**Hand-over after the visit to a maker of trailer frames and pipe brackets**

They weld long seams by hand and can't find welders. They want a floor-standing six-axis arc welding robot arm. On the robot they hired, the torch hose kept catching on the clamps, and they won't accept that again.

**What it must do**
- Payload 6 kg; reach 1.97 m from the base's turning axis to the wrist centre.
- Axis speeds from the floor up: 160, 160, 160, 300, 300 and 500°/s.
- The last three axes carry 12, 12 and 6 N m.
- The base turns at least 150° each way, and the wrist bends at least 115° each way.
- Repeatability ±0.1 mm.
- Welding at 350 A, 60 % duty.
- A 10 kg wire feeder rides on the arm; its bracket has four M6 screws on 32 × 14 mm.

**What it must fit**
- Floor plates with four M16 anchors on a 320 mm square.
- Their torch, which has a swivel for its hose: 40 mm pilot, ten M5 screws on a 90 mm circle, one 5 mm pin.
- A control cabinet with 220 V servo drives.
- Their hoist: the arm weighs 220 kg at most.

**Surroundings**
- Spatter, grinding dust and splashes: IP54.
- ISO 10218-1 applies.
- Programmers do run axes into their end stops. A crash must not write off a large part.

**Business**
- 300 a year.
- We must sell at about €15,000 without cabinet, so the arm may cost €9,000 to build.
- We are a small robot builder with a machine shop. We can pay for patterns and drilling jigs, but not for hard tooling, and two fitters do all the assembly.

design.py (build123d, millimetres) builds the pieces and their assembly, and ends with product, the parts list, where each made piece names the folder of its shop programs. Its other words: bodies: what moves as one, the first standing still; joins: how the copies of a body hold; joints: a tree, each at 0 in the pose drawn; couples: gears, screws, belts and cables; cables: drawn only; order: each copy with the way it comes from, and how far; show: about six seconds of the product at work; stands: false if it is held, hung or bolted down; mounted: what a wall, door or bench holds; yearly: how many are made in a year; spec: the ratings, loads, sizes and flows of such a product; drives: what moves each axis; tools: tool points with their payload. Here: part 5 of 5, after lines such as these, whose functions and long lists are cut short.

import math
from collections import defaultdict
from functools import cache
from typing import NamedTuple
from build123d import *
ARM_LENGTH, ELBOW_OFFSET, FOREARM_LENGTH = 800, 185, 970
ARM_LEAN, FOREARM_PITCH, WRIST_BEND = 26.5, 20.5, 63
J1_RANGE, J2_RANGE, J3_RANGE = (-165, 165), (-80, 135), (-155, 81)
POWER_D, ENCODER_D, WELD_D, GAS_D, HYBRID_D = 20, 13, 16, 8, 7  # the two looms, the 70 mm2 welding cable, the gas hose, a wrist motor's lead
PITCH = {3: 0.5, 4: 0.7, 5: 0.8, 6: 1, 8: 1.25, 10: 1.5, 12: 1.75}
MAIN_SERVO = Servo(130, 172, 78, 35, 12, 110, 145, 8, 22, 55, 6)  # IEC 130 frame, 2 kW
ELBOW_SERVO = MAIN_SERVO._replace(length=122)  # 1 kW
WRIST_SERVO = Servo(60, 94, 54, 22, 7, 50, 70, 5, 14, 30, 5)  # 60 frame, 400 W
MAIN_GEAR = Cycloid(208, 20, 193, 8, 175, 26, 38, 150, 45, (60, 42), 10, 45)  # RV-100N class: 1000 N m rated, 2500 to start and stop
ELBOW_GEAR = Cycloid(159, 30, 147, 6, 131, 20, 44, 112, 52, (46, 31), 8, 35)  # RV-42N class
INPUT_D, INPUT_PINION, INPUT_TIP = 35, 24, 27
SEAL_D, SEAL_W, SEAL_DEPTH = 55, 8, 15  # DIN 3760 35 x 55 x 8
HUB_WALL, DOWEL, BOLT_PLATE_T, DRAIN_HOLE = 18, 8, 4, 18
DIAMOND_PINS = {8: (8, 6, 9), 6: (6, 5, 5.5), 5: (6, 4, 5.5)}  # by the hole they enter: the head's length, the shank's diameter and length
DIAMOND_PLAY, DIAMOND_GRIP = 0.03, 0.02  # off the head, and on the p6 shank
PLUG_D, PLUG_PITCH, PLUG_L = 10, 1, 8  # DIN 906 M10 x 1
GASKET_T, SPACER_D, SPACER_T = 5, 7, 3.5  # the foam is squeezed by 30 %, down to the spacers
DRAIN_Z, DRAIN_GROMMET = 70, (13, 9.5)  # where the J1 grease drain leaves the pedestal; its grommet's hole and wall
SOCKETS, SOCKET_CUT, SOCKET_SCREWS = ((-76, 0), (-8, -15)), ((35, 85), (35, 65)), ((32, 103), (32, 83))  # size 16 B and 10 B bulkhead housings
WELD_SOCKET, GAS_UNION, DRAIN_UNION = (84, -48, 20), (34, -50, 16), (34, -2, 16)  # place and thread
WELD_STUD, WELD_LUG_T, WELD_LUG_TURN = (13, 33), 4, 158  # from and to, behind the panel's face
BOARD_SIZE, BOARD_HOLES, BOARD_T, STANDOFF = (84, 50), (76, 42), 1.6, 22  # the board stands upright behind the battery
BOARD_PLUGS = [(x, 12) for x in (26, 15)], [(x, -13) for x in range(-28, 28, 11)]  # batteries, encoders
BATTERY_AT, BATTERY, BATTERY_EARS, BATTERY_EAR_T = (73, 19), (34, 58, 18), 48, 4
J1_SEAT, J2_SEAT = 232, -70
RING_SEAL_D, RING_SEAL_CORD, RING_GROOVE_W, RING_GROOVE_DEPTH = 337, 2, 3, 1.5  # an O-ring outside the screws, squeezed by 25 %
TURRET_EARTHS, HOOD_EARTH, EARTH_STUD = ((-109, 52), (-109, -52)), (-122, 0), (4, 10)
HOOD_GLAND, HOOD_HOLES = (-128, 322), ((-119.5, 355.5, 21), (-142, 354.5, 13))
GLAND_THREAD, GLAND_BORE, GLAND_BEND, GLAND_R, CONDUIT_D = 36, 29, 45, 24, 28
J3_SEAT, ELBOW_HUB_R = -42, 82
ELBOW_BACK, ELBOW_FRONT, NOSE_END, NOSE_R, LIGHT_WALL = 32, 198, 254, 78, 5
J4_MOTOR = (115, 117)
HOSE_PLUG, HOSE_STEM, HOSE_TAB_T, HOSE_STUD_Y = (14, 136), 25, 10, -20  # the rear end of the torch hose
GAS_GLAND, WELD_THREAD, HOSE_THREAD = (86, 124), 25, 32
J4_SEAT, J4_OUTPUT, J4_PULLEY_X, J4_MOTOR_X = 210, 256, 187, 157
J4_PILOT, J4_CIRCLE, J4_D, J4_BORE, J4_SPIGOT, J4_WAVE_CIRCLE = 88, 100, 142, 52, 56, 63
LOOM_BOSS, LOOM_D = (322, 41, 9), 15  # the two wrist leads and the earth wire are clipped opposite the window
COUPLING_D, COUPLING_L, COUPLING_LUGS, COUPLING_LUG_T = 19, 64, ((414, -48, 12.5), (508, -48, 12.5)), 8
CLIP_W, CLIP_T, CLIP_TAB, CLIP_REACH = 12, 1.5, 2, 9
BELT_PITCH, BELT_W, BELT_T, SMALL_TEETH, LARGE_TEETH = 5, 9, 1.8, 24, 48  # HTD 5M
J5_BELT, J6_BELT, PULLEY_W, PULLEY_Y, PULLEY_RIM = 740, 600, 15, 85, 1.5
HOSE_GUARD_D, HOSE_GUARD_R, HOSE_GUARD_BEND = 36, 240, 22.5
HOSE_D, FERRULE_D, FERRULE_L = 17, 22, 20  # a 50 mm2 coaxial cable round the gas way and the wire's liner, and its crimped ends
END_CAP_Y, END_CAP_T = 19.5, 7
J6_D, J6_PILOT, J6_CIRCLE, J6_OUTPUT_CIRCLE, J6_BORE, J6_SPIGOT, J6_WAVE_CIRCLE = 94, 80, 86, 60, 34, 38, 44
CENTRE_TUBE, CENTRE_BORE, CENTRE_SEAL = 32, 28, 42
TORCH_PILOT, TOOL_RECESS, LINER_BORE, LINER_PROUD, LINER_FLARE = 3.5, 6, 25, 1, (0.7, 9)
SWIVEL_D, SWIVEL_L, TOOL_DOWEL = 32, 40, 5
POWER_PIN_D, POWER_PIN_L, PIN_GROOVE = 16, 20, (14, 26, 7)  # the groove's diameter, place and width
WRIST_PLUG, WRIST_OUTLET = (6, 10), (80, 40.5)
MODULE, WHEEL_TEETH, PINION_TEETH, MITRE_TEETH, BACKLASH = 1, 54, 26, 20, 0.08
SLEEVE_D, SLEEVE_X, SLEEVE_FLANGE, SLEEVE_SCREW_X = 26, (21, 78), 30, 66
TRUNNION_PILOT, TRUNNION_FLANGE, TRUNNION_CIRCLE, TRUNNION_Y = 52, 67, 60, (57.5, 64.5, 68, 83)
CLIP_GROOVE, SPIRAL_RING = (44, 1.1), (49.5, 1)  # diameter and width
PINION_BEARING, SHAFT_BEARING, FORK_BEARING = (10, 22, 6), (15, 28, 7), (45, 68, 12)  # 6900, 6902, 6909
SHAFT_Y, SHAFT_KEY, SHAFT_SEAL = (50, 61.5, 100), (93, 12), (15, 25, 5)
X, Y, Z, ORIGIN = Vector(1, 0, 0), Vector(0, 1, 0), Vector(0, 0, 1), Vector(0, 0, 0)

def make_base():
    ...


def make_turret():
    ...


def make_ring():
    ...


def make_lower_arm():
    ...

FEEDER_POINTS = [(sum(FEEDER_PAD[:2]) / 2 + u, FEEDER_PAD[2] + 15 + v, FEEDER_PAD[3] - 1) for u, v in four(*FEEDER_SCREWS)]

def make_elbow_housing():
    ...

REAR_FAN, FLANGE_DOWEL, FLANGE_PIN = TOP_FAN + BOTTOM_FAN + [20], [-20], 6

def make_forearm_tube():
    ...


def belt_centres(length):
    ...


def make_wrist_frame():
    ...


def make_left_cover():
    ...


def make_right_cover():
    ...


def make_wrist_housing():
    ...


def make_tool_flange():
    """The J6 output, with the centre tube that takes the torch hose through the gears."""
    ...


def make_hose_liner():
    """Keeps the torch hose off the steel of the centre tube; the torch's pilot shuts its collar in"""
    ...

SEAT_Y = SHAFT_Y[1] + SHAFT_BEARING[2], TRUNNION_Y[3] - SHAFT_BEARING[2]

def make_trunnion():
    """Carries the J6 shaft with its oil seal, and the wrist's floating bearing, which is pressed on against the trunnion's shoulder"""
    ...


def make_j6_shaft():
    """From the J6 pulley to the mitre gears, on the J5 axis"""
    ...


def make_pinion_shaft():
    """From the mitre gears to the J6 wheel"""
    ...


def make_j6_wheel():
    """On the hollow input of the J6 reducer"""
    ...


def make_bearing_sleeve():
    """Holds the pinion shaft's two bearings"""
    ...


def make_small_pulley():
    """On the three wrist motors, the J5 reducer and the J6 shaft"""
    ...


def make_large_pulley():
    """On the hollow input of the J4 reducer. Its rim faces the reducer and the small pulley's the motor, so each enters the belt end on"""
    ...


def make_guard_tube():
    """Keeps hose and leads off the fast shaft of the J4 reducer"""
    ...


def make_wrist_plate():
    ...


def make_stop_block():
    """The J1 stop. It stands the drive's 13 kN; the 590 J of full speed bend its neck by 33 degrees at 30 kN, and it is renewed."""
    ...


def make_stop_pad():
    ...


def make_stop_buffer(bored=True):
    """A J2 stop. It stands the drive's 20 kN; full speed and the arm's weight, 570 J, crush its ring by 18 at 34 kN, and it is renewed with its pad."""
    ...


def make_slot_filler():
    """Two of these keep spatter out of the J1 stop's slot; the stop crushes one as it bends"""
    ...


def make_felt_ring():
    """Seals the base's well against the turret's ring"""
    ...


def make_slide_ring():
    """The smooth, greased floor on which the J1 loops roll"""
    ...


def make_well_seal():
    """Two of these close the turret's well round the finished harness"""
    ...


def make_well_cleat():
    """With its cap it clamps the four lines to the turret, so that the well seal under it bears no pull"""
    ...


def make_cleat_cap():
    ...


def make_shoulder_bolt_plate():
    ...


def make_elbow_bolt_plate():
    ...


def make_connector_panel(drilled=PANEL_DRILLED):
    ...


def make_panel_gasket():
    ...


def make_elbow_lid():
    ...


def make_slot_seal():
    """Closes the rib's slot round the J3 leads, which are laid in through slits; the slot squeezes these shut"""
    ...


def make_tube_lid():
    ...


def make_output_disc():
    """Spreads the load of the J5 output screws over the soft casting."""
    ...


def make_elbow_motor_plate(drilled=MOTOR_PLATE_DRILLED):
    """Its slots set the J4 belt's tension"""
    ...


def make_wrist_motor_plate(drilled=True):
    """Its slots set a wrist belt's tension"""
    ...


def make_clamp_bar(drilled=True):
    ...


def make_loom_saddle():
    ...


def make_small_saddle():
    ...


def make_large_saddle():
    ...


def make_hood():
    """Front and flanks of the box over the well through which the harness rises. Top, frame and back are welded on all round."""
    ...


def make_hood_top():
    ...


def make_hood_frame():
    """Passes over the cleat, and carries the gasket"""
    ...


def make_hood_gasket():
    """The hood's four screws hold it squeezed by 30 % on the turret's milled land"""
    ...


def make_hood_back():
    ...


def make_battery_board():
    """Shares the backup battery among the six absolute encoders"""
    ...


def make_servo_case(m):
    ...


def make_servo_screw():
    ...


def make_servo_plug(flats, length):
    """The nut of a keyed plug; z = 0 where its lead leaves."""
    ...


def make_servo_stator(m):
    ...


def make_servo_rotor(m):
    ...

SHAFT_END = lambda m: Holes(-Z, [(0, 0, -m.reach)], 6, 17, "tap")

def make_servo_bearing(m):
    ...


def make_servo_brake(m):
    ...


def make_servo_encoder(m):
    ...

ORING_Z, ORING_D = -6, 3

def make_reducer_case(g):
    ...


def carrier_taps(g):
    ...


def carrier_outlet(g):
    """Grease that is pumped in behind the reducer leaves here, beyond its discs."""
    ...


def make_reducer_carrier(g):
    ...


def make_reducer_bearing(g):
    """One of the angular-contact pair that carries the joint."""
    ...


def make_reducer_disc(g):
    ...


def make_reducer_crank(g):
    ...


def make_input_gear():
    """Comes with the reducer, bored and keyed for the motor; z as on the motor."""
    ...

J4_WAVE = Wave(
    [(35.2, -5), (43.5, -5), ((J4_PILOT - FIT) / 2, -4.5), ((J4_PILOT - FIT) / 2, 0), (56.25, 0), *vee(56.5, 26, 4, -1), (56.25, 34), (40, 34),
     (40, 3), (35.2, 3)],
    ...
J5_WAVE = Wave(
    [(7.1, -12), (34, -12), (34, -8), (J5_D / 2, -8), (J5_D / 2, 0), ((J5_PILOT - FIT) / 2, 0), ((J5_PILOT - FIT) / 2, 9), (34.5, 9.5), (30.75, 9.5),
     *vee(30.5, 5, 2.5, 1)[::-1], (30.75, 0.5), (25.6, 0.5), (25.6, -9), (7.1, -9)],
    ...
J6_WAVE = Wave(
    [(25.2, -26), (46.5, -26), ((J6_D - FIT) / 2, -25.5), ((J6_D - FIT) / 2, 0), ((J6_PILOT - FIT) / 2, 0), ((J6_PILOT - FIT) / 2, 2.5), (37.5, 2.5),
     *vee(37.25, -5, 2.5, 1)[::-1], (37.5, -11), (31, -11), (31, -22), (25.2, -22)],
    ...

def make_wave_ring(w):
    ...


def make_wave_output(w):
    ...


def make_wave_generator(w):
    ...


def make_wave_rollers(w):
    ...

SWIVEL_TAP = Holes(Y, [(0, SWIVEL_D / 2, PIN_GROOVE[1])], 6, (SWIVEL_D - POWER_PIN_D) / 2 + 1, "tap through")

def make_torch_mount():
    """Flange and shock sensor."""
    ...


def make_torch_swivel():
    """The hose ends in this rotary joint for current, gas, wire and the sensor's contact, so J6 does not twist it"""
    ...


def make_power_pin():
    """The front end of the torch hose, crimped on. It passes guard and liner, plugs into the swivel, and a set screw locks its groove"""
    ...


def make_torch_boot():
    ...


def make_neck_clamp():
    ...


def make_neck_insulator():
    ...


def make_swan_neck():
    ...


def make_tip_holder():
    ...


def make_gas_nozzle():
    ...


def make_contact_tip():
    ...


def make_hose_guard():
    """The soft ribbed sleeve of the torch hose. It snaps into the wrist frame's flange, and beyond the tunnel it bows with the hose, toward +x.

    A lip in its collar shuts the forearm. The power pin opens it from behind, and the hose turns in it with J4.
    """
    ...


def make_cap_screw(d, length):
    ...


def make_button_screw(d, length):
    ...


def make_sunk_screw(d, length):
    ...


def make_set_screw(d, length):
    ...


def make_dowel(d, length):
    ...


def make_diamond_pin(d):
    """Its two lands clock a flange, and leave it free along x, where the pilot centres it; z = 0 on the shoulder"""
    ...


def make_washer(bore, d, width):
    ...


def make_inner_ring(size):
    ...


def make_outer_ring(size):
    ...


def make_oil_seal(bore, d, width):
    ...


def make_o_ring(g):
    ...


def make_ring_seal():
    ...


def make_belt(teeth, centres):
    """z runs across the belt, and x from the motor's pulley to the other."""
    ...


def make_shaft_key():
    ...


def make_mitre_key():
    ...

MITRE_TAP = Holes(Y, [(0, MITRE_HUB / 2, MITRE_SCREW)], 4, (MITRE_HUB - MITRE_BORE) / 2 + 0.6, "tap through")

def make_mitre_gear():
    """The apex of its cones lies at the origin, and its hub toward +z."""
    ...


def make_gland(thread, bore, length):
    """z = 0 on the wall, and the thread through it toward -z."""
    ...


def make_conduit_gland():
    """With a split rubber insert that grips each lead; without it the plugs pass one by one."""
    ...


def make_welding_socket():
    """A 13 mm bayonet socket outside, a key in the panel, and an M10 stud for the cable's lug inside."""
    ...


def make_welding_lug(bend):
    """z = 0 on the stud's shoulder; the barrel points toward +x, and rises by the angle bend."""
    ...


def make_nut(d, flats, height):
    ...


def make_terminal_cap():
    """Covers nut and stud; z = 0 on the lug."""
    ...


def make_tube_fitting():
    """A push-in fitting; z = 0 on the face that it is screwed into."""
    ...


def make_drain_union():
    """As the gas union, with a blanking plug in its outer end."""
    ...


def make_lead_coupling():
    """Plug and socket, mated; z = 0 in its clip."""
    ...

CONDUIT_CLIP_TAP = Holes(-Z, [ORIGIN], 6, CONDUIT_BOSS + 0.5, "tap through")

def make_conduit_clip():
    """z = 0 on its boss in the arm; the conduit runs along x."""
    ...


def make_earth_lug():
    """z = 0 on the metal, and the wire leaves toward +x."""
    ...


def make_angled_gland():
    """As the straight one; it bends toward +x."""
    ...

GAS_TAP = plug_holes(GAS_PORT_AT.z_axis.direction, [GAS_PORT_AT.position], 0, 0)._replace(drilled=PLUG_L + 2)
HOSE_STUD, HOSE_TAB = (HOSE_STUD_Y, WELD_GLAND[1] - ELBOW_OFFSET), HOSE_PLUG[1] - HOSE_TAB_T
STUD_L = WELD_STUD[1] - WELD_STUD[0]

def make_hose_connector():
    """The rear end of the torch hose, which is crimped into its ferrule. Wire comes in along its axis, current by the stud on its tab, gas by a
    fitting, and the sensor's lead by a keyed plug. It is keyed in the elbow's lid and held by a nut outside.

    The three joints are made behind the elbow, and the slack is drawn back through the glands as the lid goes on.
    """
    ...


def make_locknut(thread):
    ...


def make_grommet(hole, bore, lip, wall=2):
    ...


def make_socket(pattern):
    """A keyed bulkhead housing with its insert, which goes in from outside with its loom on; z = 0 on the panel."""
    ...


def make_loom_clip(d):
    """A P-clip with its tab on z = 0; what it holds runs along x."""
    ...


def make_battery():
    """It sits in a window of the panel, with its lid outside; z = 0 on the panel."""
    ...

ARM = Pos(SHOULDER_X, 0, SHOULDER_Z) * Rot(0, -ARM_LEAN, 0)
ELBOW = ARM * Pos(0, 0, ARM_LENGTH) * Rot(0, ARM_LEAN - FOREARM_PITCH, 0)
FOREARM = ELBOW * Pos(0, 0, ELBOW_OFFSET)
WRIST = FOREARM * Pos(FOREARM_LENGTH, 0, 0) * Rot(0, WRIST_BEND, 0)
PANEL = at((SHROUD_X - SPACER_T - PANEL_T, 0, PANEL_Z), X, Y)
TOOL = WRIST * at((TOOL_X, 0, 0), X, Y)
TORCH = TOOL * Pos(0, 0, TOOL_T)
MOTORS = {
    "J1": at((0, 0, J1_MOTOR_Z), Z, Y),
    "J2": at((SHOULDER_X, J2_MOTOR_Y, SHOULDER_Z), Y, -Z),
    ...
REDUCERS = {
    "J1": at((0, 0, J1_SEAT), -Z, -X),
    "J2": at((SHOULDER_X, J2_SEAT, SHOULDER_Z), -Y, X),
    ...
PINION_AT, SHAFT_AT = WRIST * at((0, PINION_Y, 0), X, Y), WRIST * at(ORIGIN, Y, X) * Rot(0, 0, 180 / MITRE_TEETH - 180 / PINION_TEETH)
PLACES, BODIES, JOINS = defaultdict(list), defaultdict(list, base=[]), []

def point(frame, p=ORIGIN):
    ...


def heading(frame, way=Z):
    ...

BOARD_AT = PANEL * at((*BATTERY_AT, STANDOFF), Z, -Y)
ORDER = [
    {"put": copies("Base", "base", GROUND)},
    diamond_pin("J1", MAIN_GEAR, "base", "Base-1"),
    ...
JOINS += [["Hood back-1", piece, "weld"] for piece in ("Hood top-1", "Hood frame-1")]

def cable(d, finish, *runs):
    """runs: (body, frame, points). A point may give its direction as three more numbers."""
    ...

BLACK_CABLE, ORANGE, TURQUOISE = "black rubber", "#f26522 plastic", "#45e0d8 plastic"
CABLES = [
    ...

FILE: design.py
    # Battery to its board, and the board to the encoder socket
    cable(3, "red plastic", ("base", PANEL, [(BATTERY_AT[0] - BATTERY[0] / 2, 42, 12, -1, 0, 0), (44, 46, 30), (62, 40, 62), (82, 6, 52)]),
          ("base", BOARD_AT, [(*BOARD_PLUGS[0][0], 8, 0, 0, -1)])),
    *(cable(2.5, BLACK_CABLE, ("base", BOARD_AT, [(x + 1, y, 8, 0, 0, 1)]),
            ("base", PANEL, [(40, 4 - x / 3, 50 + x / 8), (SOCKETS[1][0] + 8, -x / 8, 16, 0, 0, -1)])) for x, y in BOARD_PLUGS[1]),
]

if __name__ == "__main__":
    assembly = Compound(children=[
        PLACES["Base"][0] * make_base(),  # Base-1
        PLACES["Stop block"][0] * make_stop_block(),  # Stop block-1
        *[place * make_cap_screw(8, 25) for place in PLACES["Screw M8x25"]],  # Screw M8x25
        *[place * make_stop_pad() for place in PLACES["Stop pad"]],  # Stop pad
        *[place * make_sunk_screw(5, 8) for place in PLACES["Blanking screw"]],  # Blanking screw
        *[place * make_small_saddle() for place in PLACES["Small saddle"]],  # Small saddle
        *[place * make_cap_screw(5, 8) for place in PLACES["Screw M5x8"]],  # Screw M5x8
        *[place * make_earth_lug() for place in PLACES["Earth lug"]],  # Earth lug
        *[place * make_cap_screw(4, 8) for place in PLACES["Screw M4x8"]],  # Screw M4x8
        PLACES["Felt ring"][0] * make_felt_ring(),  # Felt ring-1
        PLACES["Turret"][0] * make_turret(),  # Turret-1
        *[place * make_reducer_case(MAIN_GEAR) for place in PLACES["Main reducer case"]],  # Main reducer case
        *[place * make_reducer_carrier(MAIN_GEAR) for place in PLACES["Main reducer carrier"]],  # Main reducer carrier
        *[place * make_reducer_bearing(MAIN_GEAR) for place in PLACES["Main reducer bearing"]],  # Main reducer bearing
        *[place * make_reducer_disc(MAIN_GEAR) for place in PLACES["Main reducer disc"]],  # Main reducer disc
        *[place * make_reducer_crank(MAIN_GEAR) for place in PLACES["Main reducer crank"]],  # Main reducer crank
        *[place * make_o_ring(MAIN_GEAR) for place in PLACES["Main O-ring"]],  # Main O-ring
        *[place * make_diamond_pin(DOWEL) for place in PLACES["Diamond pin 8"]],  # Diamond pin 8
        *[place * make_oil_seal(INPUT_D, SEAL_D, SEAL_W) for place in PLACES["Input seal"]],  # Input seal
        *[place * make_cap_screw(8, 35) for place in PLACES["Screw M8x35"]],  # Screw M8x35
        PLACES["Ring seal"][0] * make_ring_seal(),  # Ring seal-1
        PLACES["Ring"][0] * make_ring(),  # Ring-1
        *[place * make_cap_screw(4, 16) for place in PLACES["Screw M4x16"]],  # Screw M4x16
        *[place * make_cap_screw(10, 35) for place in PLACES["Screw M10x35"]],  # Screw M10x35
        *[place * make_set_screw(PLUG_D, PLUG_L) for place in PLACES["Grease plug"]],  # Grease plug
        *[place * make_well_seal() for place in PLACES["Well seal"]],  # Well seal
        PLACES["Well cleat"][0] * make_well_cleat(),  # Well cleat-1
        PLACES["Cleat cap"][0] * make_cleat_cap(),  # Cleat cap-1
        *[place * make_cap_screw(4, 40) for place in PLACES["Screw M4x40"]],  # Screw M4x40
        PLACES["Slide ring"][0] * make_slide_ring(),  # Slide ring-1
        PLACES["Loom saddle"][0] * make_loom_saddle(),  # Loom saddle-1
        *[place * make_slot_filler() for place in PLACES["Slot filler"]],  # Slot filler
        *[place * make_stop_buffer() for place in PLACES["Stop buffer"]],  # Stop buffer
        *[place * make_button_screw(6, 30) for place in PLACES["Button screw M6x30"]],  # Button screw M6x30
        PLACES["Drain fitting"][0] * make_tube_fitting(),  # Drain fitting-1
        *[place * make_cap_screw(5, 10) for place in PLACES["Screw M5x10"]],  # Screw M5x10
        *[place * make_cap_screw(4, 12) for place in PLACES["Screw M4x12"]],  # Screw M4x12
        *[place * make_servo_case(MAIN_SERVO) for place in PLACES["Main motor case"]],  # Main motor case
        *[place * make_servo_stator(MAIN_SERVO) for place in PLACES["Main motor stator"]],  # Main motor stator
        *[place * make_servo_brake(MAIN_SERVO) for place in PLACES["Main motor brake"]],  # Main motor brake
        *[place * make_servo_encoder(MAIN_SERVO) for place in PLACES["Main motor encoder"]],  # Main motor encoder
        *[place * make_servo_bearing(MAIN_SERVO) for place in PLACES["Main motor bearing"]],  # Main motor bearing
        *[place * make_servo_rotor(MAIN_SERVO) for place in PLACES["Main motor rotor"]],  # Main motor rotor
        *[place * make_servo_screw() for place in PLACES["Main motor screw"]],  # Main motor screw
        *[place * make_servo_plug(22, 14) for place in PLACES["Main motor power plug"]],  # Main motor power plug
        *[place * make_servo_plug(15, 13) for place in PLACES["Main motor signal plug"]],  # Main motor signal plug
        *[place * make_input_gear() for place in PLACES["Main input gear"]],  # Main input gear
        *[place * make_washer(6.7, 10, 1) for place in PLACES["Sealing washer"]],  # Sealing washer
        *[place * make_cap_screw(6, 40) for place in PLACES["Screw M6x40"]],  # Screw M6x40
        PLACES["Large saddle"][0] * make_large_saddle(),  # Large saddle-1
        PLACES["Lower arm"][0] * make_lower_arm(),  # Lower arm-1
        PLACES["Elbow housing"][0] * make_elbow_housing(),  # Elbow housing-1
        PLACES["Elbow reducer case"][0] * make_reducer_case(ELBOW_GEAR),  # Elbow reducer case-1
        PLACES["Elbow reducer carrier"][0] * make_reducer_carrier(ELBOW_GEAR),  # Elbow reducer carrier-1
        *[place * make_reducer_bearing(ELBOW_GEAR) for place in PLACES["Elbow reducer bearing"]],  # Elbow reducer bearing
        *[place * make_reducer_disc(ELBOW_GEAR) for place in PLACES["Elbow reducer disc"]],  # Elbow reducer disc
        *[place * make_reducer_crank(ELBOW_GEAR) for place in PLACES["Elbow reducer crank"]],  # Elbow reducer crank
        PLACES["Elbow O-ring"][0] * make_o_ring(ELBOW_GEAR),  # Elbow O-ring-1
        PLACES["Elbow motor case"][0] * make_servo_case(ELBOW_SERVO),  # Elbow motor case-1
        PLACES["Elbow motor stator"][0] * make_servo_stator(ELBOW_SERVO),  # Elbow motor stator-1
        PLACES["Elbow motor brake"][0] * make_servo_brake(ELBOW_SERVO),  # Elbow motor brake-1
        PLACES["Elbow motor encoder"][0] * make_servo_encoder(ELBOW_SERVO),  # Elbow motor encoder-1
        *[place * make_servo_bearing(ELBOW_SERVO) for place in PLACES["Elbow motor bearing"]],  # Elbow motor bearing
        PLACES["Elbow motor rotor"][0] * make_servo_rotor(ELBOW_SERVO),  # Elbow motor rotor-1
        *[place * make_servo_screw() for place in PLACES["Elbow motor screw"]],  # Elbow motor screw
        PLACES["Elbow motor power plug"][0] * make_servo_plug(22, 14),  # Elbow motor power plug-1
        PLACES["Elbow motor signal plug"][0] * make_servo_plug(15, 13),  # Elbow motor signal plug-1
        PLACES["Elbow input gear"][0] * make_input_gear(),  # Elbow input gear-1
        PLACES["Conduit gland"][0] * make_conduit_gland(),  # Conduit gland-1
        *[place * make_locknut(GLAND_THREAD) for place in PLACES["Locknut M36"]],  # Locknut M36

        PLACES["Cable gland"][0] * make_gland(WELD_THREAD, WELD_D, 22),  # Cable gland-1
        PLACES["Locknut M25"][0] * make_locknut(WELD_THREAD),  # Locknut M25-1
        PLACES["Locknut M20"][0] * make_locknut(WELD_SOCKET[2]),  # Locknut M20-1
        PLACES["Gas gland"][0] * make_gland(GAS_UNION[2], 8, 18),  # Gas gland-1
        *[place * make_locknut(GAS_UNION[2]) for place in PLACES["Locknut M16"]],  # Locknut M16
        PLACES["Slot seal"][0] * make_slot_seal(),  # Slot seal-1
        PLACES["J4 reducer ring"][0] * make_wave_ring(J4_WAVE),  # J4 reducer ring-1
        PLACES["J4 reducer rollers"][0] * make_wave_rollers(J4_WAVE),  # J4 reducer rollers-1
        PLACES["J4 reducer output"][0] * make_wave_output(J4_WAVE),  # J4 reducer output-1
        PLACES["J4 reducer generator"][0] * make_wave_generator(J4_WAVE),  # J4 reducer generator-1
        *[place * make_cap_screw(5, 25) for place in PLACES["Screw M5x25"]],  # Screw M5x25
        PLACES["Large pulley"][0] * make_large_pulley(),  # Large pulley-1
        *[place * make_cap_screw(3, 20) for place in PLACES["Screw M3x20"]],  # Screw M3x20
        *[place * make_servo_case(WRIST_SERVO) for place in PLACES["Wrist motor case"]],  # Wrist motor case
        *[place * make_servo_stator(WRIST_SERVO) for place in PLACES["Wrist motor stator"]],  # Wrist motor stator
        *[place * make_servo_brake(WRIST_SERVO) for place in PLACES["Wrist motor brake"]],  # Wrist motor brake
        *[place * make_servo_encoder(WRIST_SERVO) for place in PLACES["Wrist motor encoder"]],  # Wrist motor encoder
        *[place * make_servo_bearing(WRIST_SERVO) for place in PLACES["Wrist motor bearing"]],  # Wrist motor bearing
        *[place * make_servo_rotor(WRIST_SERVO) for place in PLACES["Wrist motor rotor"]],  # Wrist motor rotor
        PLACES["Elbow motor plate"][0] * make_elbow_motor_plate(),  # Elbow motor plate-1
        *[place * make_cap_screw(5, 12) for place in PLACES["Screw M5x12"]],  # Screw M5x12
        *[place * make_small_pulley() for place in PLACES["Small pulley"]],  # Small pulley
        *[place * make_set_screw(4, 8) for place in PLACES["Set screw M4x8"]],  # Set screw M4x8
        *[place * make_cap_screw(5, 16) for place in PLACES["Screw M5x16"]],  # Screw M5x16
        PLACES["J4 belt"][0] * make_belt(LARGE_TEETH, math.dist(J4_MOTOR, (0, ELBOW_OFFSET))),  # J4 belt-1
        PLACES["Guard tube"][0] * make_guard_tube(),  # Guard tube-1
        *[place * make_cap_screw(3, 8) for place in PLACES["Screw M3x8"]],  # Screw M3x8
        *[place * make_shoulder_bolt_plate() for place in PLACES["Shoulder bolt plate"]],  # Shoulder bolt plate
        *[place * make_cap_screw(10, 40) for place in PLACES["Screw M10x40"]],  # Screw M10x40
        *[place * make_elbow_bolt_plate() for place in PLACES["Elbow bolt plate"]],  # Elbow bolt plate
        *[place * make_conduit_clip() for place in PLACES["Conduit clip"]],  # Conduit clip
        PLACES["Diamond pin 6"][0] * make_diamond_pin(FLANGE_PIN),  # Diamond pin 6-1
        PLACES["Dowel 5x12"][0] * make_dowel(5, 12),  # Dowel 5x12-1
        PLACES["Forearm tube"][0] * make_forearm_tube(),  # Forearm tube-1
        *[place * make_cap_screw(5, 20) for place in PLACES["Screw M5x20"]],  # Screw M5x20
        PLACES["Loom clip"][0] * make_loom_clip(LOOM_D),  # Loom clip-1
        *[place * make_loom_clip(COUPLING_D) for place in PLACES["Coupling clip"]],  # Coupling clip
        *[place * make_lead_coupling() for place in PLACES["Lead coupling"]],  # Lead coupling
        PLACES["Wrist frame"][0] * make_wrist_frame(),  # Wrist frame-1
        PLACES["Hose guard"][0] * make_hose_guard(),  # Hose guard-1
        PLACES["Wrist housing"][0] * make_wrist_housing(),  # Wrist housing-1
        PLACES["J5 reducer ring"][0] * make_wave_ring(J5_WAVE),  # J5 reducer ring-1
        PLACES["J5 reducer rollers"][0] * make_wave_rollers(J5_WAVE),  # J5 reducer rollers-1
        PLACES["J5 reducer output"][0] * make_wave_output(J5_WAVE),  # J5 reducer output-1
        PLACES["J5 reducer generator"][0] * make_wave_generator(J5_WAVE),  # J5 reducer generator-1
        PLACES["Output disc"][0] * make_output_disc(),  # Output disc-1
        *[place * make_cap_screw(3, 16) for place in PLACES["Screw M3x16"]],  # Screw M3x16
        PLACES["End cap"][0] * make_washer(0, TRUNNION_PILOT, END_CAP_T),  # End cap-1
        PLACES["Centre seal"][0] * make_oil_seal(CENTRE_TUBE, CENTRE_SEAL, 4),  # Centre seal-1
        PLACES["Bearing sleeve"][0] * make_bearing_sleeve(),  # Bearing sleeve-1
        *[place * make_outer_ring(PINION_BEARING) for place in PLACES["6900 outer ring"]],  # 6900 outer ring
        *[place * make_inner_ring(PINION_BEARING) for place in PLACES["6900 inner ring"]],  # 6900 inner ring
        PLACES["Pinion shaft"][0] * make_pinion_shaft(),  # Pinion shaft-1
        PLACES["Shim 8x14x1"][0] * make_washer(8, 14, 1),  # Shim 8x14x1-1
        *[place * make_mitre_gear() for place in PLACES["Mitre gear"]],  # Mitre gear
        *[place * make_set_screw(4, 4) for place in PLACES["Set screw M4x4"]],  # Set screw M4x4
        PLACES["Set screw M4x6"][0] * make_set_screw(4, 6),  # Set screw M4x6-1
        PLACES["Trunnion"][0] * make_trunnion(),  # Trunnion-1
        *[place * make_outer_ring(SHAFT_BEARING) for place in PLACES["6902 outer ring"]],  # 6902 outer ring
        *[place * make_inner_ring(SHAFT_BEARING) for place in PLACES["6902 inner ring"]],  # 6902 inner ring
        PLACES["Shaft seal"][0] * make_oil_seal(*SHAFT_SEAL),  # Shaft seal-1
        *[place * make_mitre_key() for place in PLACES["Mitre key"]],  # Mitre key
        *[place * make_sunk_screw(*WRIST_PLUG) for place in PLACES["Wrist grease plug"]],  # Wrist grease plug
        PLACES["Diamond pin 5"][0] * make_diamond_pin(TOOL_DOWEL),  # Diamond pin 5-1
        PLACES["J6 shaft"][0] * make_j6_shaft(),  # J6 shaft-1
        PLACES["Washer M8"][0] * make_washer(8.4, 18, 1.5),  # Washer M8-1
        *[place * make_cap_screw(3, 10) for place in PLACES["Screw M3x10"]],  # Screw M3x10
        PLACES["6909 outer ring"][0] * make_outer_ring(FORK_BEARING),  # 6909 outer ring-1
        PLACES["6909 inner ring"][0] * make_inner_ring(FORK_BEARING),  # 6909 inner ring-1
        PLACES["Spiral ring"][0] * make_washer(CLIP_GROOVE[0], *SPIRAL_RING),  # Spiral ring-1
        PLACES["J6 reducer ring"][0] * make_wave_ring(J6_WAVE),  # J6 reducer ring-1
        PLACES["J6 reducer rollers"][0] * make_wave_rollers(J6_WAVE),  # J6 reducer rollers-1
        PLACES["J6 reducer output"][0] * make_wave_output(J6_WAVE),  # J6 reducer output-1
        PLACES["J6 reducer generator"][0] * make_wave_generator(J6_WAVE),  # J6 reducer generator-1
        PLACES["J6 wheel"][0] * make_j6_wheel(),  # J6 wheel-1
        *[place * make_cap_screw(3, 12) for place in PLACES["Screw M3x12"]],  # Screw M3x12
        PLACES["Wrist plate"][0] * make_wrist_plate(),  # Wrist plate-1
        *[place * make_cap_screw(4, 18) for place in PLACES["Screw M4x18"]],  # Screw M4x18
        PLACES["Tool flange"][0] * make_tool_flange(),  # Tool flange-1
        PLACES["Dowel 5x10"][0] * make_dowel(5, 10),  # Dowel 5x10-1
        PLACES["Shaft key"][0] * make_shaft_key(),  # Shaft key-1
        *[place * make_wrist_motor_plate() for place in PLACES["Wrist motor plate"]],  # Wrist motor plate
        PLACES["J5 belt"][0] * make_belt(SMALL_TEETH, belt_centres(J5_BELT)),  # J5 belt-1
        PLACES["J6 belt"][0] * make_belt(SMALL_TEETH, belt_centres(J6_BELT)),  # J6 belt-1
        PLACES["Left cover"][0] * make_left_cover(),  # Left cover-1
        PLACES["Right cover"][0] * make_right_cover(),  # Right cover-1
        PLACES["Tube lid"][0] * make_tube_lid(),  # Tube lid-1
        *[place * make_button_screw(4, 8) for place in PLACES["Button screw M4x8"]],  # Button screw M4x8
        PLACES["Elbow lid"][0] * make_elbow_lid(),  # Elbow lid-1
        PLACES["Hose connector"][0] * make_hose_connector(),  # Hose connector-1
        PLACES["Hose lug"][0] * make_welding_lug(0),  # Hose lug-1
        PLACES["Gas fitting"][0] * make_tube_fitting(),  # Gas fitting-1
        PLACES["Locknut M32"][0] * make_locknut(HOSE_THREAD),  # Locknut M32-1
        *[place * make_clamp_bar() for place in PLACES["Clamp bar"]],  # Clamp bar
        *[place * make_cap_screw(6, 14) for place in PLACES["Screw M6x14"]],  # Screw M6x14
        PLACES["Hood"][0] * make_hood(),  # Hood-1
        PLACES["Hood back"][0] * make_hood_back(),  # Hood back-1
        PLACES["Hood top"][0] * make_hood_top(),  # Hood top-1
        PLACES["Hood frame"][0] * make_hood_frame(),  # Hood frame-1
        PLACES["Hood gasket"][0] * make_hood_gasket(),  # Hood gasket-1
        PLACES["Earth stud"][0] * make_dowel(*EARTH_STUD),  # Earth stud-1
        PLACES["Nut M4"][0] * make_nut(4, 7, 3.2),  # Nut M4-1
        *[place * make_angled_gland() for place in PLACES["Angled gland"]],  # Angled gland
        PLACES["Cable grommet"][0] * make_grommet(HOOD_HOLES[0][2], WELD_D, 2),  # Cable grommet-1
        PLACES["Hose grommet"][0] * make_grommet(HOOD_HOLES[1][2], GAS_D, 2),  # Hose grommet-1
        PLACES["Drain grommet"][0] * make_grommet(DRAIN_GROMMET[0], GAS_D, 1, DRAIN_GROMMET[1]),  # Drain grommet-1
        PLACES["Connector panel"][0] * make_connector_panel(),  # Connector panel-1
        PLACES["Panel gasket"][0] * make_panel_gasket(),  # Panel gasket-1
        *[place * make_washer(4.2, SPACER_D, SPACER_T) for place in PLACES["Spacer"]],  # Spacer
        PLACES["Screw M4x5"][0] * make_cap_screw(4, 5),  # Screw M4x5-1
        *[place * make_washer(3, 4.2, STANDOFF) for place in PLACES["Standoff"]],  # Standoff
        PLACES["Power socket"][0] * make_socket(SOCKET_SCREWS[0]),  # Power socket-1
        PLACES["Encoder socket"][0] * make_socket(SOCKET_SCREWS[1]),  # Encoder socket-1
        PLACES["Welding socket"][0] * make_welding_socket(),  # Welding socket-1
        PLACES["Gas union"][0] * make_gland(GAS_UNION[2], 8, 18),  # Gas union-1
        PLACES["Drain union"][0] * make_drain_union(),  # Drain union-1
        PLACES["Welding lug"][0] * make_welding_lug(45),  # Welding lug-1
        *[place * make_washer(10.5, 20, 2) for place in PLACES["Washer M10"]],  # Washer M10
        *[place * make_nut(10, 16, 8.4) for place in PLACES["Nut M10"]],  # Nut M10
        *[place * make_terminal_cap() for place in PLACES["Terminal cap"]],  # Terminal cap
        PLACES["Battery"][0] * make_battery(),  # Battery-1
        PLACES["Battery board"][0] * make_battery_board(),  # Battery board-1
        *[place * make_button_screw(4, 16) for place in PLACES["Button screw M4x16"]],  # Button screw M4x16
        PLACES["Hose liner"][0] * make_hose_liner(),  # Hose liner-1
        PLACES["Torch mount"][0] * make_torch_mount(),  # Torch mount-1
        PLACES["Torch swivel"][0] * make_torch_swivel(),  # Torch swivel-1
        PLACES["Power pin"][0] * make_power_pin(),  # Power pin-1
        PLACES["Set screw M6x8"][0] * make_set_screw(6, 8),  # Set screw M6x8-1
        PLACES["Torch boot"][0] * make_torch_boot(),  # Torch boot-1
        PLACES["Neck clamp"][0] * make_neck_clamp(),  # Neck clamp-1
        PLACES["Neck insulator"][0] * make_neck_insulator(),  # Neck insulator-1
        PLACES["Swan neck"][0] * make_swan_neck(),  # Swan neck-1
        PLACES["Tip holder"][0] * make_tip_holder(),  # Tip holder-1
        PLACES["Gas nozzle"][0] * make_gas_nozzle(),  # Gas nozzle-1
        PLACES["Contact tip"][0] * make_contact_tip(),  # Contact tip-1
    ])


def made(folder, material, finish):
    return {"folder": folder, "material": material, "finish": finish}


def bought(name, finish, grams=None, material=None, holes=(), **more):
    threads = [thread for h in holes if "tap" in h.kind for thread in h.threads()]
    given = {"bought": name, "finish": finish, "grams": grams, "material": material, "threads": threads, **more}
    return {key: value for key, value in given.items() if value}


def thread(male, d, pitch, start, end, centre=(0, 0)):
    return [{"male": male, "d": d, "pitch": pitch, "from": [*centre, start], "to": [*centre, end]}]


def servo_pieces(kind, m, name, grams):
    parts = (("case", "black paint", 0.24), ("stator", "copper", 0.4), ("rotor", "steel", 0.2), ("brake", "zinc steel", 0.11),
             ("encoder", "green plastic", 0.02))
    pieces = {f"{kind} motor {part}": bought(name, finish, round(grams * share), holes=[SHAFT_END(m)] * (part == "rotor" and m.frame > 100))
              for part, finish, share in parts}
    if m.frame > 100:
        pieces |= {f"{kind} motor {part}": bought(name, "zinc steel") for part in ("screw", "power plug", "signal plug")}
    return {**pieces, f"{kind} motor bearing": bought(name, "steel", material=RACE_STEEL)}


def cycloid_pieces(kind, g, name, grams):
    parts = (("case", 0.29), ("carrier", 0.37), ("bearing", 0.04), ("disc", 0.08), ("crank", 0.025))
    pieces = {f"{kind} reducer {part}": bought(name, "steel", round(grams * share), holes=[carrier_taps(g), carrier_outlet(g)] * (part == "carrier"))
              for part, share in parts}
    return {**pieces, f"{kind} input gear": bought(name, "blackened steel", 290),
            f"{kind} O-ring": bought(f"O-ring {g.pilot - 6} x {ORING_D} NBR", "black rubber", material="rubber NBR")}


def wave_pieces(joint, w, name, grams):
    parts = zip(("ring", "output", "generator", "rollers"), (*w.holes, ()), grams)
    return {f"{joint} reducer {part}": bought(name, "steel", mass, RACE_STEEL, holes) for part, holes, mass in parts}


def hinge(name, on, moves, frame, way=Z, span=None, drawn=0.0):
    joint = {"name": name, "type": "hinge", "on": on, "moves": moves, "at": frame.position, "axis": heading(frame, way)}
    return {**joint, "range": [end - drawn for end in span]} if span else joint


def drive(joint, motor, number, rated, peak, speed, **more):
    return {"joint": joint, "by": [f"{motor} motor stator-{number}", f"{motor} motor rotor-{number}"], "rated": rated, "peak": peak, "speed": speed,
            "brake": True, **more}


def couple(follows, leader, ratio, between, **more):
    return {"follows": follows, "drive": leader, **({"ratio": ratio} if ratio else {}), "between": between, **more}


def move(angles, seconds, **more):
    return {"move": dict(zip(MOTORS, angles)), "seconds": seconds, **more}


SEAM = ((-28, 58, -21, 18, 34, 153), (-17, 49, -8, 22, 27, 162), (-3, 45, -2, 26, 20, 173), (10, 46, -4, 30, 15, 184))
PIPE = ((10, 2, 36, 0, 10, 190), (0, 8, 31, 0, 8, 120), (0, 22, 20, 0, 6, 60), (7, 29, 13, 0, 6, 7), (16, 25, 17, 0, 6, -44),
        (19, 12, 28, 0, 7, -101), (9, 2, 36, 0, 10, -178))
WHITE, BLACK, RACE_STEEL = "#f1f1f3 paint", "#111113 paint", "bearing steel 100Cr6"
product = {
    "name": "Six-axis hollow-wrist arc welding robot",
    "yearly": 300,
    "pieces": {
        "Base": made("base", "ductile iron", BLACK),
        "Turret": made("turret", "ductile iron", WHITE),
        # The foundry hardens the aluminium to T6 and stress-relieves the iron before machining; the shop has no step for either
        "Ring": made("ring", "aluminium A356", "#45e0d8 paint"),
        **{name: made(name.lower().replace(" ", "_"), "aluminium A356", WHITE)
           for name in ("Lower arm", "Elbow housing", "Forearm tube", "Wrist frame", "Left cover", "Right cover", "Wrist housing")},
        "Wrist plate": made("wrist_plate", "aluminium 6061-T6", BLACK),
        "Tool flange": made("tool_flange", "steel C45", "blackened steel"),
        "Trunnion": made("trunnion", "steel C45", "steel"),
        "J6 shaft": made("j6_shaft", "alloy steel 42CrMo4", "steel"),
        "Pinion shaft": made("pinion_shaft", "case-hardening steel 16MnCr5", "steel"),
        "J6 wheel": made("j6_wheel", "case-hardening steel 16MnCr5", "steel"),
        "Bearing sleeve": made("bearing_sleeve", "steel C45", "steel"),
        **{name: made(name.lower().replace(" ", "_"), "aluminium 6061-T6", "aluminium") for name in ("Small pulley", "Large pulley")},
        "Guard tube": made("guard_tube", "acetal (POM)", "black plastic"),
        "Stop block": made("stop_block", "structural steel S355", "blackened steel"),
        "Stop buffer": made("stop_buffer", "mild steel S235", "blackened steel"),
        "Output disc": made("output_disc", "mild steel S235", "blackened steel"),
        **{name: made(name.lower().replace(" ", "_"), "mild steel S235", "zinc steel") for name in ("Elbow motor plate", "Wrist motor plate")},
        **{name: made(name.lower().replace(" ", "_"), "wear steel 450 HB", "zinc steel") for name in ("Shoulder bolt plate", "Elbow bolt plate")},
        **{name: made(name.lower().replace(" ", "_"), "steel DC01", BLACK) for name in ("Connector panel", "Hood", "Hood back", "Hood top", "Hood frame")},
        "Clamp bar": made("clamp_bar", "mild steel S235", BLACK),
        **{name: made(name.lower().replace(" ", "_"), "stainless steel 304", "stainless steel")
           for name in ("Small saddle", "Loom saddle", "Large saddle", "Slide ring")},
        "Elbow lid": made("elbow_lid", "aluminium 5052-H32", "dark grey paint"),
        "Tube lid": made("tube_lid", "aluminium 5052-H32", WHITE),
        **{name: made(name.lower().replace(" ", "_"), "foam", "black rubber") for name in ("Panel gasket", "Hood gasket", "Slot filler")},
        "Slot seal": made("slot_seal", "rubber EPDM", "black rubber"),
        "Battery board": made("battery_board", "FR4", "green plastic"),
        **{name: made(name.lower().replace(" ", "_"), "rubber NBR", "black rubber") for name in ("Stop pad", "Well seal")},
        **{name: made(name.lower().replace(" ", "_"), "aluminium 5052-H32", "aluminium") for name in ("Well cleat", "Cleat cap")},
        "Felt ring": made("felt_ring", "felt", "grey felt"),
        "Hose liner": made("hose_liner", "acetal (POM)", "black plastic"),
        **servo_pieces("Main", MAIN_SERVO, "AC servo motor 130 frame, 220 V 2 kW 9.55 N m, 4000 rpm at most, with 24 V brake and absolute encoder",
                       11000),
        **servo_pieces("Elbow", ELBOW_SERVO, "AC servo motor 130 frame, 220 V 1 kW 4.77 N m, 3000 rpm at most, with 24 V brake and absolute encoder",
                       7000),
        **servo_pieces("Wrist", WRIST_SERVO, "AC servo motor 60 frame, 220 V 400 W 1.27 N m, 6000 rpm at most, with 24 V brake and absolute encoder",
                       1500),
        **cycloid_pieces("Main", MAIN_GEAR, "cycloidal reducer RV-100N class, ratio 121, with input gear and grease outlet", 13000),
        **cycloid_pieces("Elbow", ELBOW_GEAR, "cycloidal reducer RV-42N class, ratio 105, with input gear and grease outlet", 6000),
        # J4 and J6 are large-bore units for welding wrists: the gear sets of sizes 32 and 25 on a thin hollow shaft, in a housing of their own.
        # The general-purpose units (142 with a bore of 36, 110 with 29) do not pass the hose. Half their torque would carry the wrist's load.
        **wave_pieces("J4", J4_WAVE, f"large-bore strain wave reducer for welding wrists, {J4_D} x bore {J4_BORE}, ratio 50", (1350, 2100, 800, 100)),
        **wave_pieces("J5", J5_WAVE, "full-length strain wave reducer size 20 with input shaft, ratio 80, 34 N m rated, 74 peak", (430, 300, 140, 20)),
        **wave_pieces("J6", J6_WAVE, f"large-bore strain wave reducer for welding wrists, {J6_D} x bore {J6_BORE}, ratio 30", (700, 550, 210, 30)),
        **{name: bought("robot MIG torch 350 A, gas cooled, with shock sensor and endless swivel", finish, grams,
                        holes=[SWIVEL_TAP] * (name == "Torch swivel")) for name, finish, grams in (
            ("Torch mount", "#2c2c2f plastic", 800), ("Torch boot", "black rubber", 70), ("Neck clamp", "#2c2c2f plastic", 120),
            ("Neck insulator", "yellow plastic", 2), ("Torch swivel", "brass", 150),
            ("Swan neck", "black plastic", 240), ("Tip holder", "brass", 45), ("Gas nozzle", "chrome", 60), ("Contact tip", "copper", 15))},
        "Hose guard": bought(f"ribbed hose guard {LINER_BORE} x {HOSE_GUARD_D}, with wiper lip for a {HOSE_D} hose", "black rubber", 100, "TPU"),
        **{f"{joint} belt": bought(f"timing belt HTD {length}-5M-{BELT_W}", "black rubber", material="rubber CR")
           for joint, length in (("J4", 450), ("J5", J5_BELT), ("J6", J6_BELT))},
        "Mitre gear": bought("mitre gear module 1, 20 teeth, case-hardened, with keyway", "blackened steel", 20, "case-hardening steel 16MnCr5",
                             [MITRE_TAP]),
        "Mitre key": bought("parallel key DIN 6885 A 2 x 2 x 8", "steel", material="steel C45"),
        **{f"{size} {part} ring": bought(name, "steel")
           for size, name in (("6900", "ball bearing 6900 C3, 10 x 22 x 6"), ("6902", "ball bearing 6902-2RZ C3, 15 x 28 x 7"),
                              ("6909", "ball bearing 6909-2RS, 45 x 68 x 12"))
           for part in ("inner", "outer")},
        "Input seal": bought(f"oil seal DIN 3760 {INPUT_D} x {SEAL_D} x {SEAL_W}", "black rubber", 18, "rubber FKM"),
        "Centre seal": bought(f"oil seal {CENTRE_TUBE} x {CENTRE_SEAL} x 4", "black rubber", 4, "rubber NBR"),
        "Shaft seal": bought("oil seal {} x {} x {}".format(*SHAFT_SEAL), "black rubber", 3, "rubber FKM"),
        "End cap": bought(f"sealing end cap {TRUNNION_PILOT} x {END_CAP_T}", "black rubber", 18, "rubber NBR"),
        **{piece: bought(f"grommet for a {hole} hole", "black rubber", material="rubber EPDM")
           for piece, hole in (("Cable grommet", HOOD_HOLES[0][2]), ("Hose grommet", HOOD_HOLES[1][2]), ("Drain grommet", DRAIN_GROMMET[0]))},
        "Grease plug": bought("taper plug DIN 906 M10x1", "brass", material="brass C360", threads=thread(True, PLUG_D, PLUG_PITCH, 0, -PLUG_L)),
        "Wrist grease plug": bought("ISO10642 M{}x{}".format(*WRIST_PLUG), "stainless steel"),
        **dict.fromkeys(("Drain fitting", "Gas fitting"), bought("push-in fitting M10x1 for 8 mm tube", "brass", material="brass C360",
                                                                 threads=thread(True, PLUG_D, PLUG_PITCH, 0, -PLUG_L))),
        "Drain union": bought("bulkhead push-in union M16x1.5 for 8 mm tube, blanked", "brass", material="brass C360",
                              threads=thread(True, DRAIN_UNION[2], 1.5, 0, -13)),
        **{piece: bought(f"{name} M{d}x1.5", "black plastic", material="PA6", threads=thread(True, d, 1.5, 0, -13)) for piece, name, d in (
            ("Conduit gland", "corrugated conduit gland with split seven-hole insert", GLAND_THREAD),
            ("Angled gland", "45 degree sealed conduit gland", GLAND_THREAD), ("Cable gland", "cable gland", WELD_THREAD),
            ("Gas gland", "cable gland", GAS_UNION[2]))},
        "Hose connector": bought("insulated bulkhead torch hose connector 350 A, M32x1.5, keyed, with crimp ferrule, M10 current stud, wire inlet, "
                                 "M10x1 gas port and 2-pole sensor plug", "black plastic", 420,
            threads=thread(True, HOSE_THREAD, 1.5, HOSE_PLUG[0], ELBOW_BACK) + thread(True, 10, PITCH[10], HOSE_TAB, HOSE_TAB - STUD_L, HOSE_STUD)
            + GAS_TAP.threads()),
        "Power pin": bought(f"torch hose power pin {POWER_PIN_D}, 350 A, with crimp ferrule, gas seals and sensor contacts", "brass",
                            material="brass C360"),
        "Welding socket": bought("insulated welding current socket 400 A, M20x1.5, keyed, with M10 stud", "black plastic", 80,
            threads=thread(True, WELD_SOCKET[2], 1.5, 0, -13) + thread(True, 10, PITCH[10], -WELD_STUD[0], -WELD_STUD[1])),
        "Welding lug": bought("45 degree crimp cable lug 70 mm2 for M10, with shrink sleeve", "copper", material="copper"),
        "Hose lug": bought("straight crimp cable lug 70 mm2 for M10, with shrink sleeve", "copper", material="copper"),
        "Washer M10": bought("ISO7089 M10", "zinc steel"),
        **{f"Nut M{d}": bought(f"ISO4032 M{d}", "zinc steel") for d in (4, 10)},
        "Earth stud": bought("STUD M{}x{}".format(*EARTH_STUD), "zinc steel"),
        "Terminal cap": bought("insulating cap for an M10 stud", "black rubber", material="rubber EPDM"),
        "Gas union": bought("bulkhead push-in union M16x1.5 for 8 mm hose", "brass", material="brass C360",
                            threads=thread(True, GAS_UNION[2], 1.5, 0, -13)),
        **{f"Locknut M{d}": bought(f"gland locknut M{d}x1.5", "black plastic", material="PA6", threads=thread(False, d, 1.5, 0, 5))
           for d in (GLAND_THREAD, WELD_THREAD, GAS_UNION[2])},
        **{f"Locknut M{d}": bought(f"brass locknut M{d}x1.5", "brass", material="brass C360", threads=thread(False, d, 1.5, 0, 5))
           for d in (HOSE_THREAD, WELD_SOCKET[2])},
        "Power socket": bought("heavy-duty modular bulkhead connector 16 B with two levers, 12 poles of 40 A, 20 of 16 A and earth, 500 V, "
                               "for motors and brakes", "grey paint", 260),
        "Encoder socket": bought("heavy-duty bulkhead connector 10 B with two levers, 42 poles, 10 A 250 V, for encoders and shock sensor",
                                 "grey paint", 160),
        "Battery": bought("panel-mount encoder battery box 3.6 V, 2 x ER14505 primary cells, with sealed lid, fuse and plug", "black plastic", 55),
        **{piece: bought(f"cable clamp, P-clip {d} x {CLIP_W} for M5", "black plastic", material="PA6")
           for piece, d in (("Loom clip", LOOM_D), ("Coupling clip", COUPLING_D))},
        "Conduit clip": bought(f"hinged conduit clamp {CONDUIT_D} with M6 boss", "zinc steel", holes=[CONDUIT_CLIP_TAP]),
        "Lead coupling": bought("keyed in-line connector, plug and socket, 15 poles, 14 A 630 V", "black plastic", 40),
        **{f"Diamond pin {d}": bought("hardened diamond locating pin, head {:g} x {}, shank {} p6 x {}".format(d - DIAMOND_PLAY, *sizes), "steel",
                                      material="tool steel O1") for d, sizes in DIAMOND_PINS.items()},
        "Standoff": bought(f"STANDOFF M3x{STANDOFF}", "zinc steel"),
        "Shaft key": bought("parallel key DIN 6885 A 5 x 5 x 12", "steel", material="steel C45"),
        "Shim 8x14x1": bought("shim ring DIN 988 8 x 14 x 1", "steel", material="steel DC01"),
        "Washer M8": bought("plain washer NF E 25-513, 8.4 x 18 x 1.5", "steel", material="steel DC01"),
        "Sealing washer": bought("copper sealing washer 6.7 x 10 x 1", "copper", material="copper"),  # keeps grease out of the motor's keyway
        "Spacer": bought(f"spacer sleeve 4.2 x {SPACER_D} x {SPACER_T}", "brass", material="brass C360"),
        "Spiral ring": bought(f"spiral retaining ring for a {FORK_BEARING[0]} shaft, light series", "steel", material="spring steel"),
        "Ring seal": bought(f"O-ring {RING_SEAL_D - RING_SEAL_CORD} x {RING_SEAL_CORD} NBR", "black rubber", material="rubber NBR"),
        "Earth lug": bought("crimp ring terminal M4 for 2.5 mm2, toothed", "zinc steel", material="copper"),
        "Blanking screw": bought("ISO10642 M5x8", "stainless steel"),
        # Cap screws are class 12.9. Every screw and set screw is set with medium thread locker, which is not listed among the joins
        **{name: bought(name.replace(kind, standard), "zinc steel")
           for kind, standard in (("Screw", "ISO4762"), ("Button screw", "ISO7380"), ("Set screw", "ISO4026"), ("Dowel", "ISO2338"))
           for name in PLACES if name.startswith(kind)},
    },
    "bodies": dict(BODIES),
    # Flat sealant closes the lids, the covers, the wrist plate and the motors' flanges, and grease fills the gears; neither is drawn
    # The flange gaskets and sealing rings that come with the sockets, unions, glands and battery box are not drawn
    "joins": JOINS,
    # The ranges are the controller's; J1 to J3 have padded stops just beyond them, and those of J1 and J2 yield to a crash.
    # Pins set the zeros of J1, J3 and J5, notches those of J2, J4 and J6.
    "joints": [
        hinge("J1", "base", "turret", Pos(0, 0, J1_SEAT), Z, J1_RANGE),
        hinge("J2", "turret", "lower arm", ARM * Pos(0, J2_SEAT, 0), Y, J2_RANGE, -ARM_LEAN),
        hinge("J3", "lower arm", "elbow", ELBOW * Pos(0, J3_SEAT, 0), Y, J3_RANGE, ARM_LEAN - FOREARM_PITCH),
        hinge("J4", "elbow", "forearm", FOREARM * Pos(J4_OUTPUT, 0, 0), X, (-180, 180)),
        hinge("J5", "forearm", "wrist", WRIST, Y, (-130, 130), WRIST_BEND),
        hinge("J6", "wrist", "flange", TOOL, Z, (-360, 360)),
        *(hinge(f"{joint} rotor", on, f"{joint} rotor", MOTORS[joint])
          for joint, on in zip(MOTORS, ("turret", "turret", "elbow", "elbow", "forearm", "forearm"))),
        *(hinge(f"{joint} input", on, f"{joint} input", REDUCERS[joint]) for joint, on in (("J4", "elbow"), ("J5", "forearm"), ("J6", "wrist"))),
        hinge("J6 pinion", "wrist", "J6 pinion", PINION_AT * Pos(0, 0, SLEEVE_SCREW_X)),
        hinge("J6 shaft", "wrist", "J6 shaft", SHAFT_AT * Pos(0, 0, SEAT_Y[1])),
        hinge("hose swivel", "flange", "hose end", TORCH * Pos(0, 0, SWIVEL_L / 2)),
    ],
    "couples": [
        couple("J1 rotor", "J1", -121, ["Main input gear-1", "Main reducer crank-1"], unit=True),
        couple("J2 rotor", "J2", 121, ["Main input gear-2", "Main reducer crank-4"], unit=True),
        couple("J3 rotor", "J3", -105, ["Elbow input gear-1", "Elbow reducer crank-1"], unit=True),
        *(couple(f"{joint} input", joint, -ratio, [f"{joint} reducer generator-1", f"{joint} reducer output-1"], unit=True)
          for joint, ratio in (("J4", 50), ("J5", 80), ("J6", 30))),
        couple("J4 rotor", "J4 input", None, ["Small pulley-1", "Large pulley-1"], belt="J4 belt-1"),
        couple("J5 rotor", "J5 input", None, ["Small pulley-5", "Small pulley-2"], belt="J5 belt-1"),
        couple("J6 pinion", "J6 input", -WHEEL_TEETH / PINION_TEETH, ["Pinion shaft-1", "J6 wheel-1"]),
        couple("J6 shaft", "J6 pinion", -1, ["Mitre gear-2", "Mitre gear-1"]),
        # J5 turns the wrist about the J6 shaft, so the J6 motor follows J5 too; a couple has one driver only
        couple("J6 rotor", "J6 shaft", None, ["Small pulley-4", "Small pulley-3"], belt="J6 belt-1"),
    ],

    # Torque: the motor's, times the ratio, times 0.8 (cycloidal) or 0.5 (belt and sealed strain wave), or the reducer's own where that is lower.
    # At full stretch, with payload and a 10 kg feeder, J2 holds 800 N m, and takes 1850 to reach its speed in 0.35 s.
    # J5 holds 16 N m there, and takes 61 when J2, J3 and J5 start together.
    "drives": [
        drive("J1", "Main", 1, 924, 2500, 160),
        drive("J2", "Main", 2, 924, 2500, 160),
        drive("J3", "Elbow", 1, 400, 1000, 160),
        drive("J4", "Wrist", 1, 63, 190, 300),
        drive("J5", "Wrist", 3, 34, 74, 300),
        drive("J6", "Wrist", 2, 25, 50, 500, **{"with": "J5"}),
    ],
    "tools": [{"on": "Tool flange-1", "at": TORCH.position, "payload_kg": 6}],
    # Supply, from the control cabinet through the two sockets of the base:
    #   Six servo drives on 220 V AC (310 V link), 3 phases and earth each: J1 and J2 11 A (33 A peak, 2.5 mm2), J3 6 A (18 A, 1.5 mm2),
    #     J4 to J6 2.8 A (8.4 A, 0.5 mm2). Power socket, power loom. Their breaker and fuses are in the cabinet.
    #     The 9 phases of J1 to J3 and 3 brake cores have 40 A poles, the 9 wrist phases and 9 brake cores 16 A poles; 37 cores fill the 20 mm loom.
    #   Earth: a 2.5 mm2 core to a screw of its own on base, panel, turret, elbow and forearm, and the earth core of each motor's lead.
    #     A strap runs from a second screw on the turret to a stud in the hood.
    #   24 V DC 5 A through one brake relay an axis: J1 to J3 0.9 A each, J4 to J6 0.3 A each, two cores in each motor's power lead.
    #     The brakes hold without it.
    #   5 V DC 0.2 A and a serial pair from each drive to its absolute encoder. Encoder socket, encoder loom.
    #     The 3.6 V battery keeps their counts through the battery board.
    #   24 V DC 10 mA through the shock sensor's closed contact to a safety input. Encoder socket, encoder loom, conduit, sensor lead, torch hose.
    #   Welding current 350 A at 60 %, 70 mm2, insulated from the arm: welding socket, welding cable, hose connector, torch hose, power pin.
    #     Gas 20 l/min from the gas union, the same way. The gas valve and the wire feeder, with its bracket, lead and wire conduit,
    #     belong to the welding supply.
    # J1 and J2 have a power lead and an encoder lead each from the sleeve on the deck, J3 likewise from the conduit; J4 to J6 have one hybrid lead each.
    # J5 and J6 go in with their flying leads on, and are plugged in at the couplings behind the tube's lid.
    # The stop buttons of cabinet and pendant, the gate switch and the shock sensor cut the drives' torque on two channels and drop the brake relays.
    "cables": CABLES,
    "order": ORDER,
    "show": [
        move(SEAM[0], 1.1),
        *(move(angles, 0.5, steady=True) for angles in SEAM[1:]),
        move((16, 8, 0, -50, -60, 190), 0.7),
        move(PIPE[0], 0.6),
        *(move(angles, 0.3, steady=True) for angles in PIPE[1:]),
        move((0,) * 6, 1),
    ],
    "stands": False,
    "mounted": ["Base-1"],
    "spec": {
        "grams": 197000,
        "volts": 220,
        "ip": 54,
        "mates": [["Base-1", "holes 320"]],
        "loads": [  # a wire feeder on the elbow's pad, and what the wrist is rated for
            {"on": "Elbow housing-1", "newtons": 100, "way": [0, 0, -1], "at": point(ELBOW, FEEDER_POINTS[0])},
            *({"joint": joint, "newton_metres": torque} for joint, torque in (("J4", 12), ("J5", 12), ("J6", 6))),
        ],
    },
}
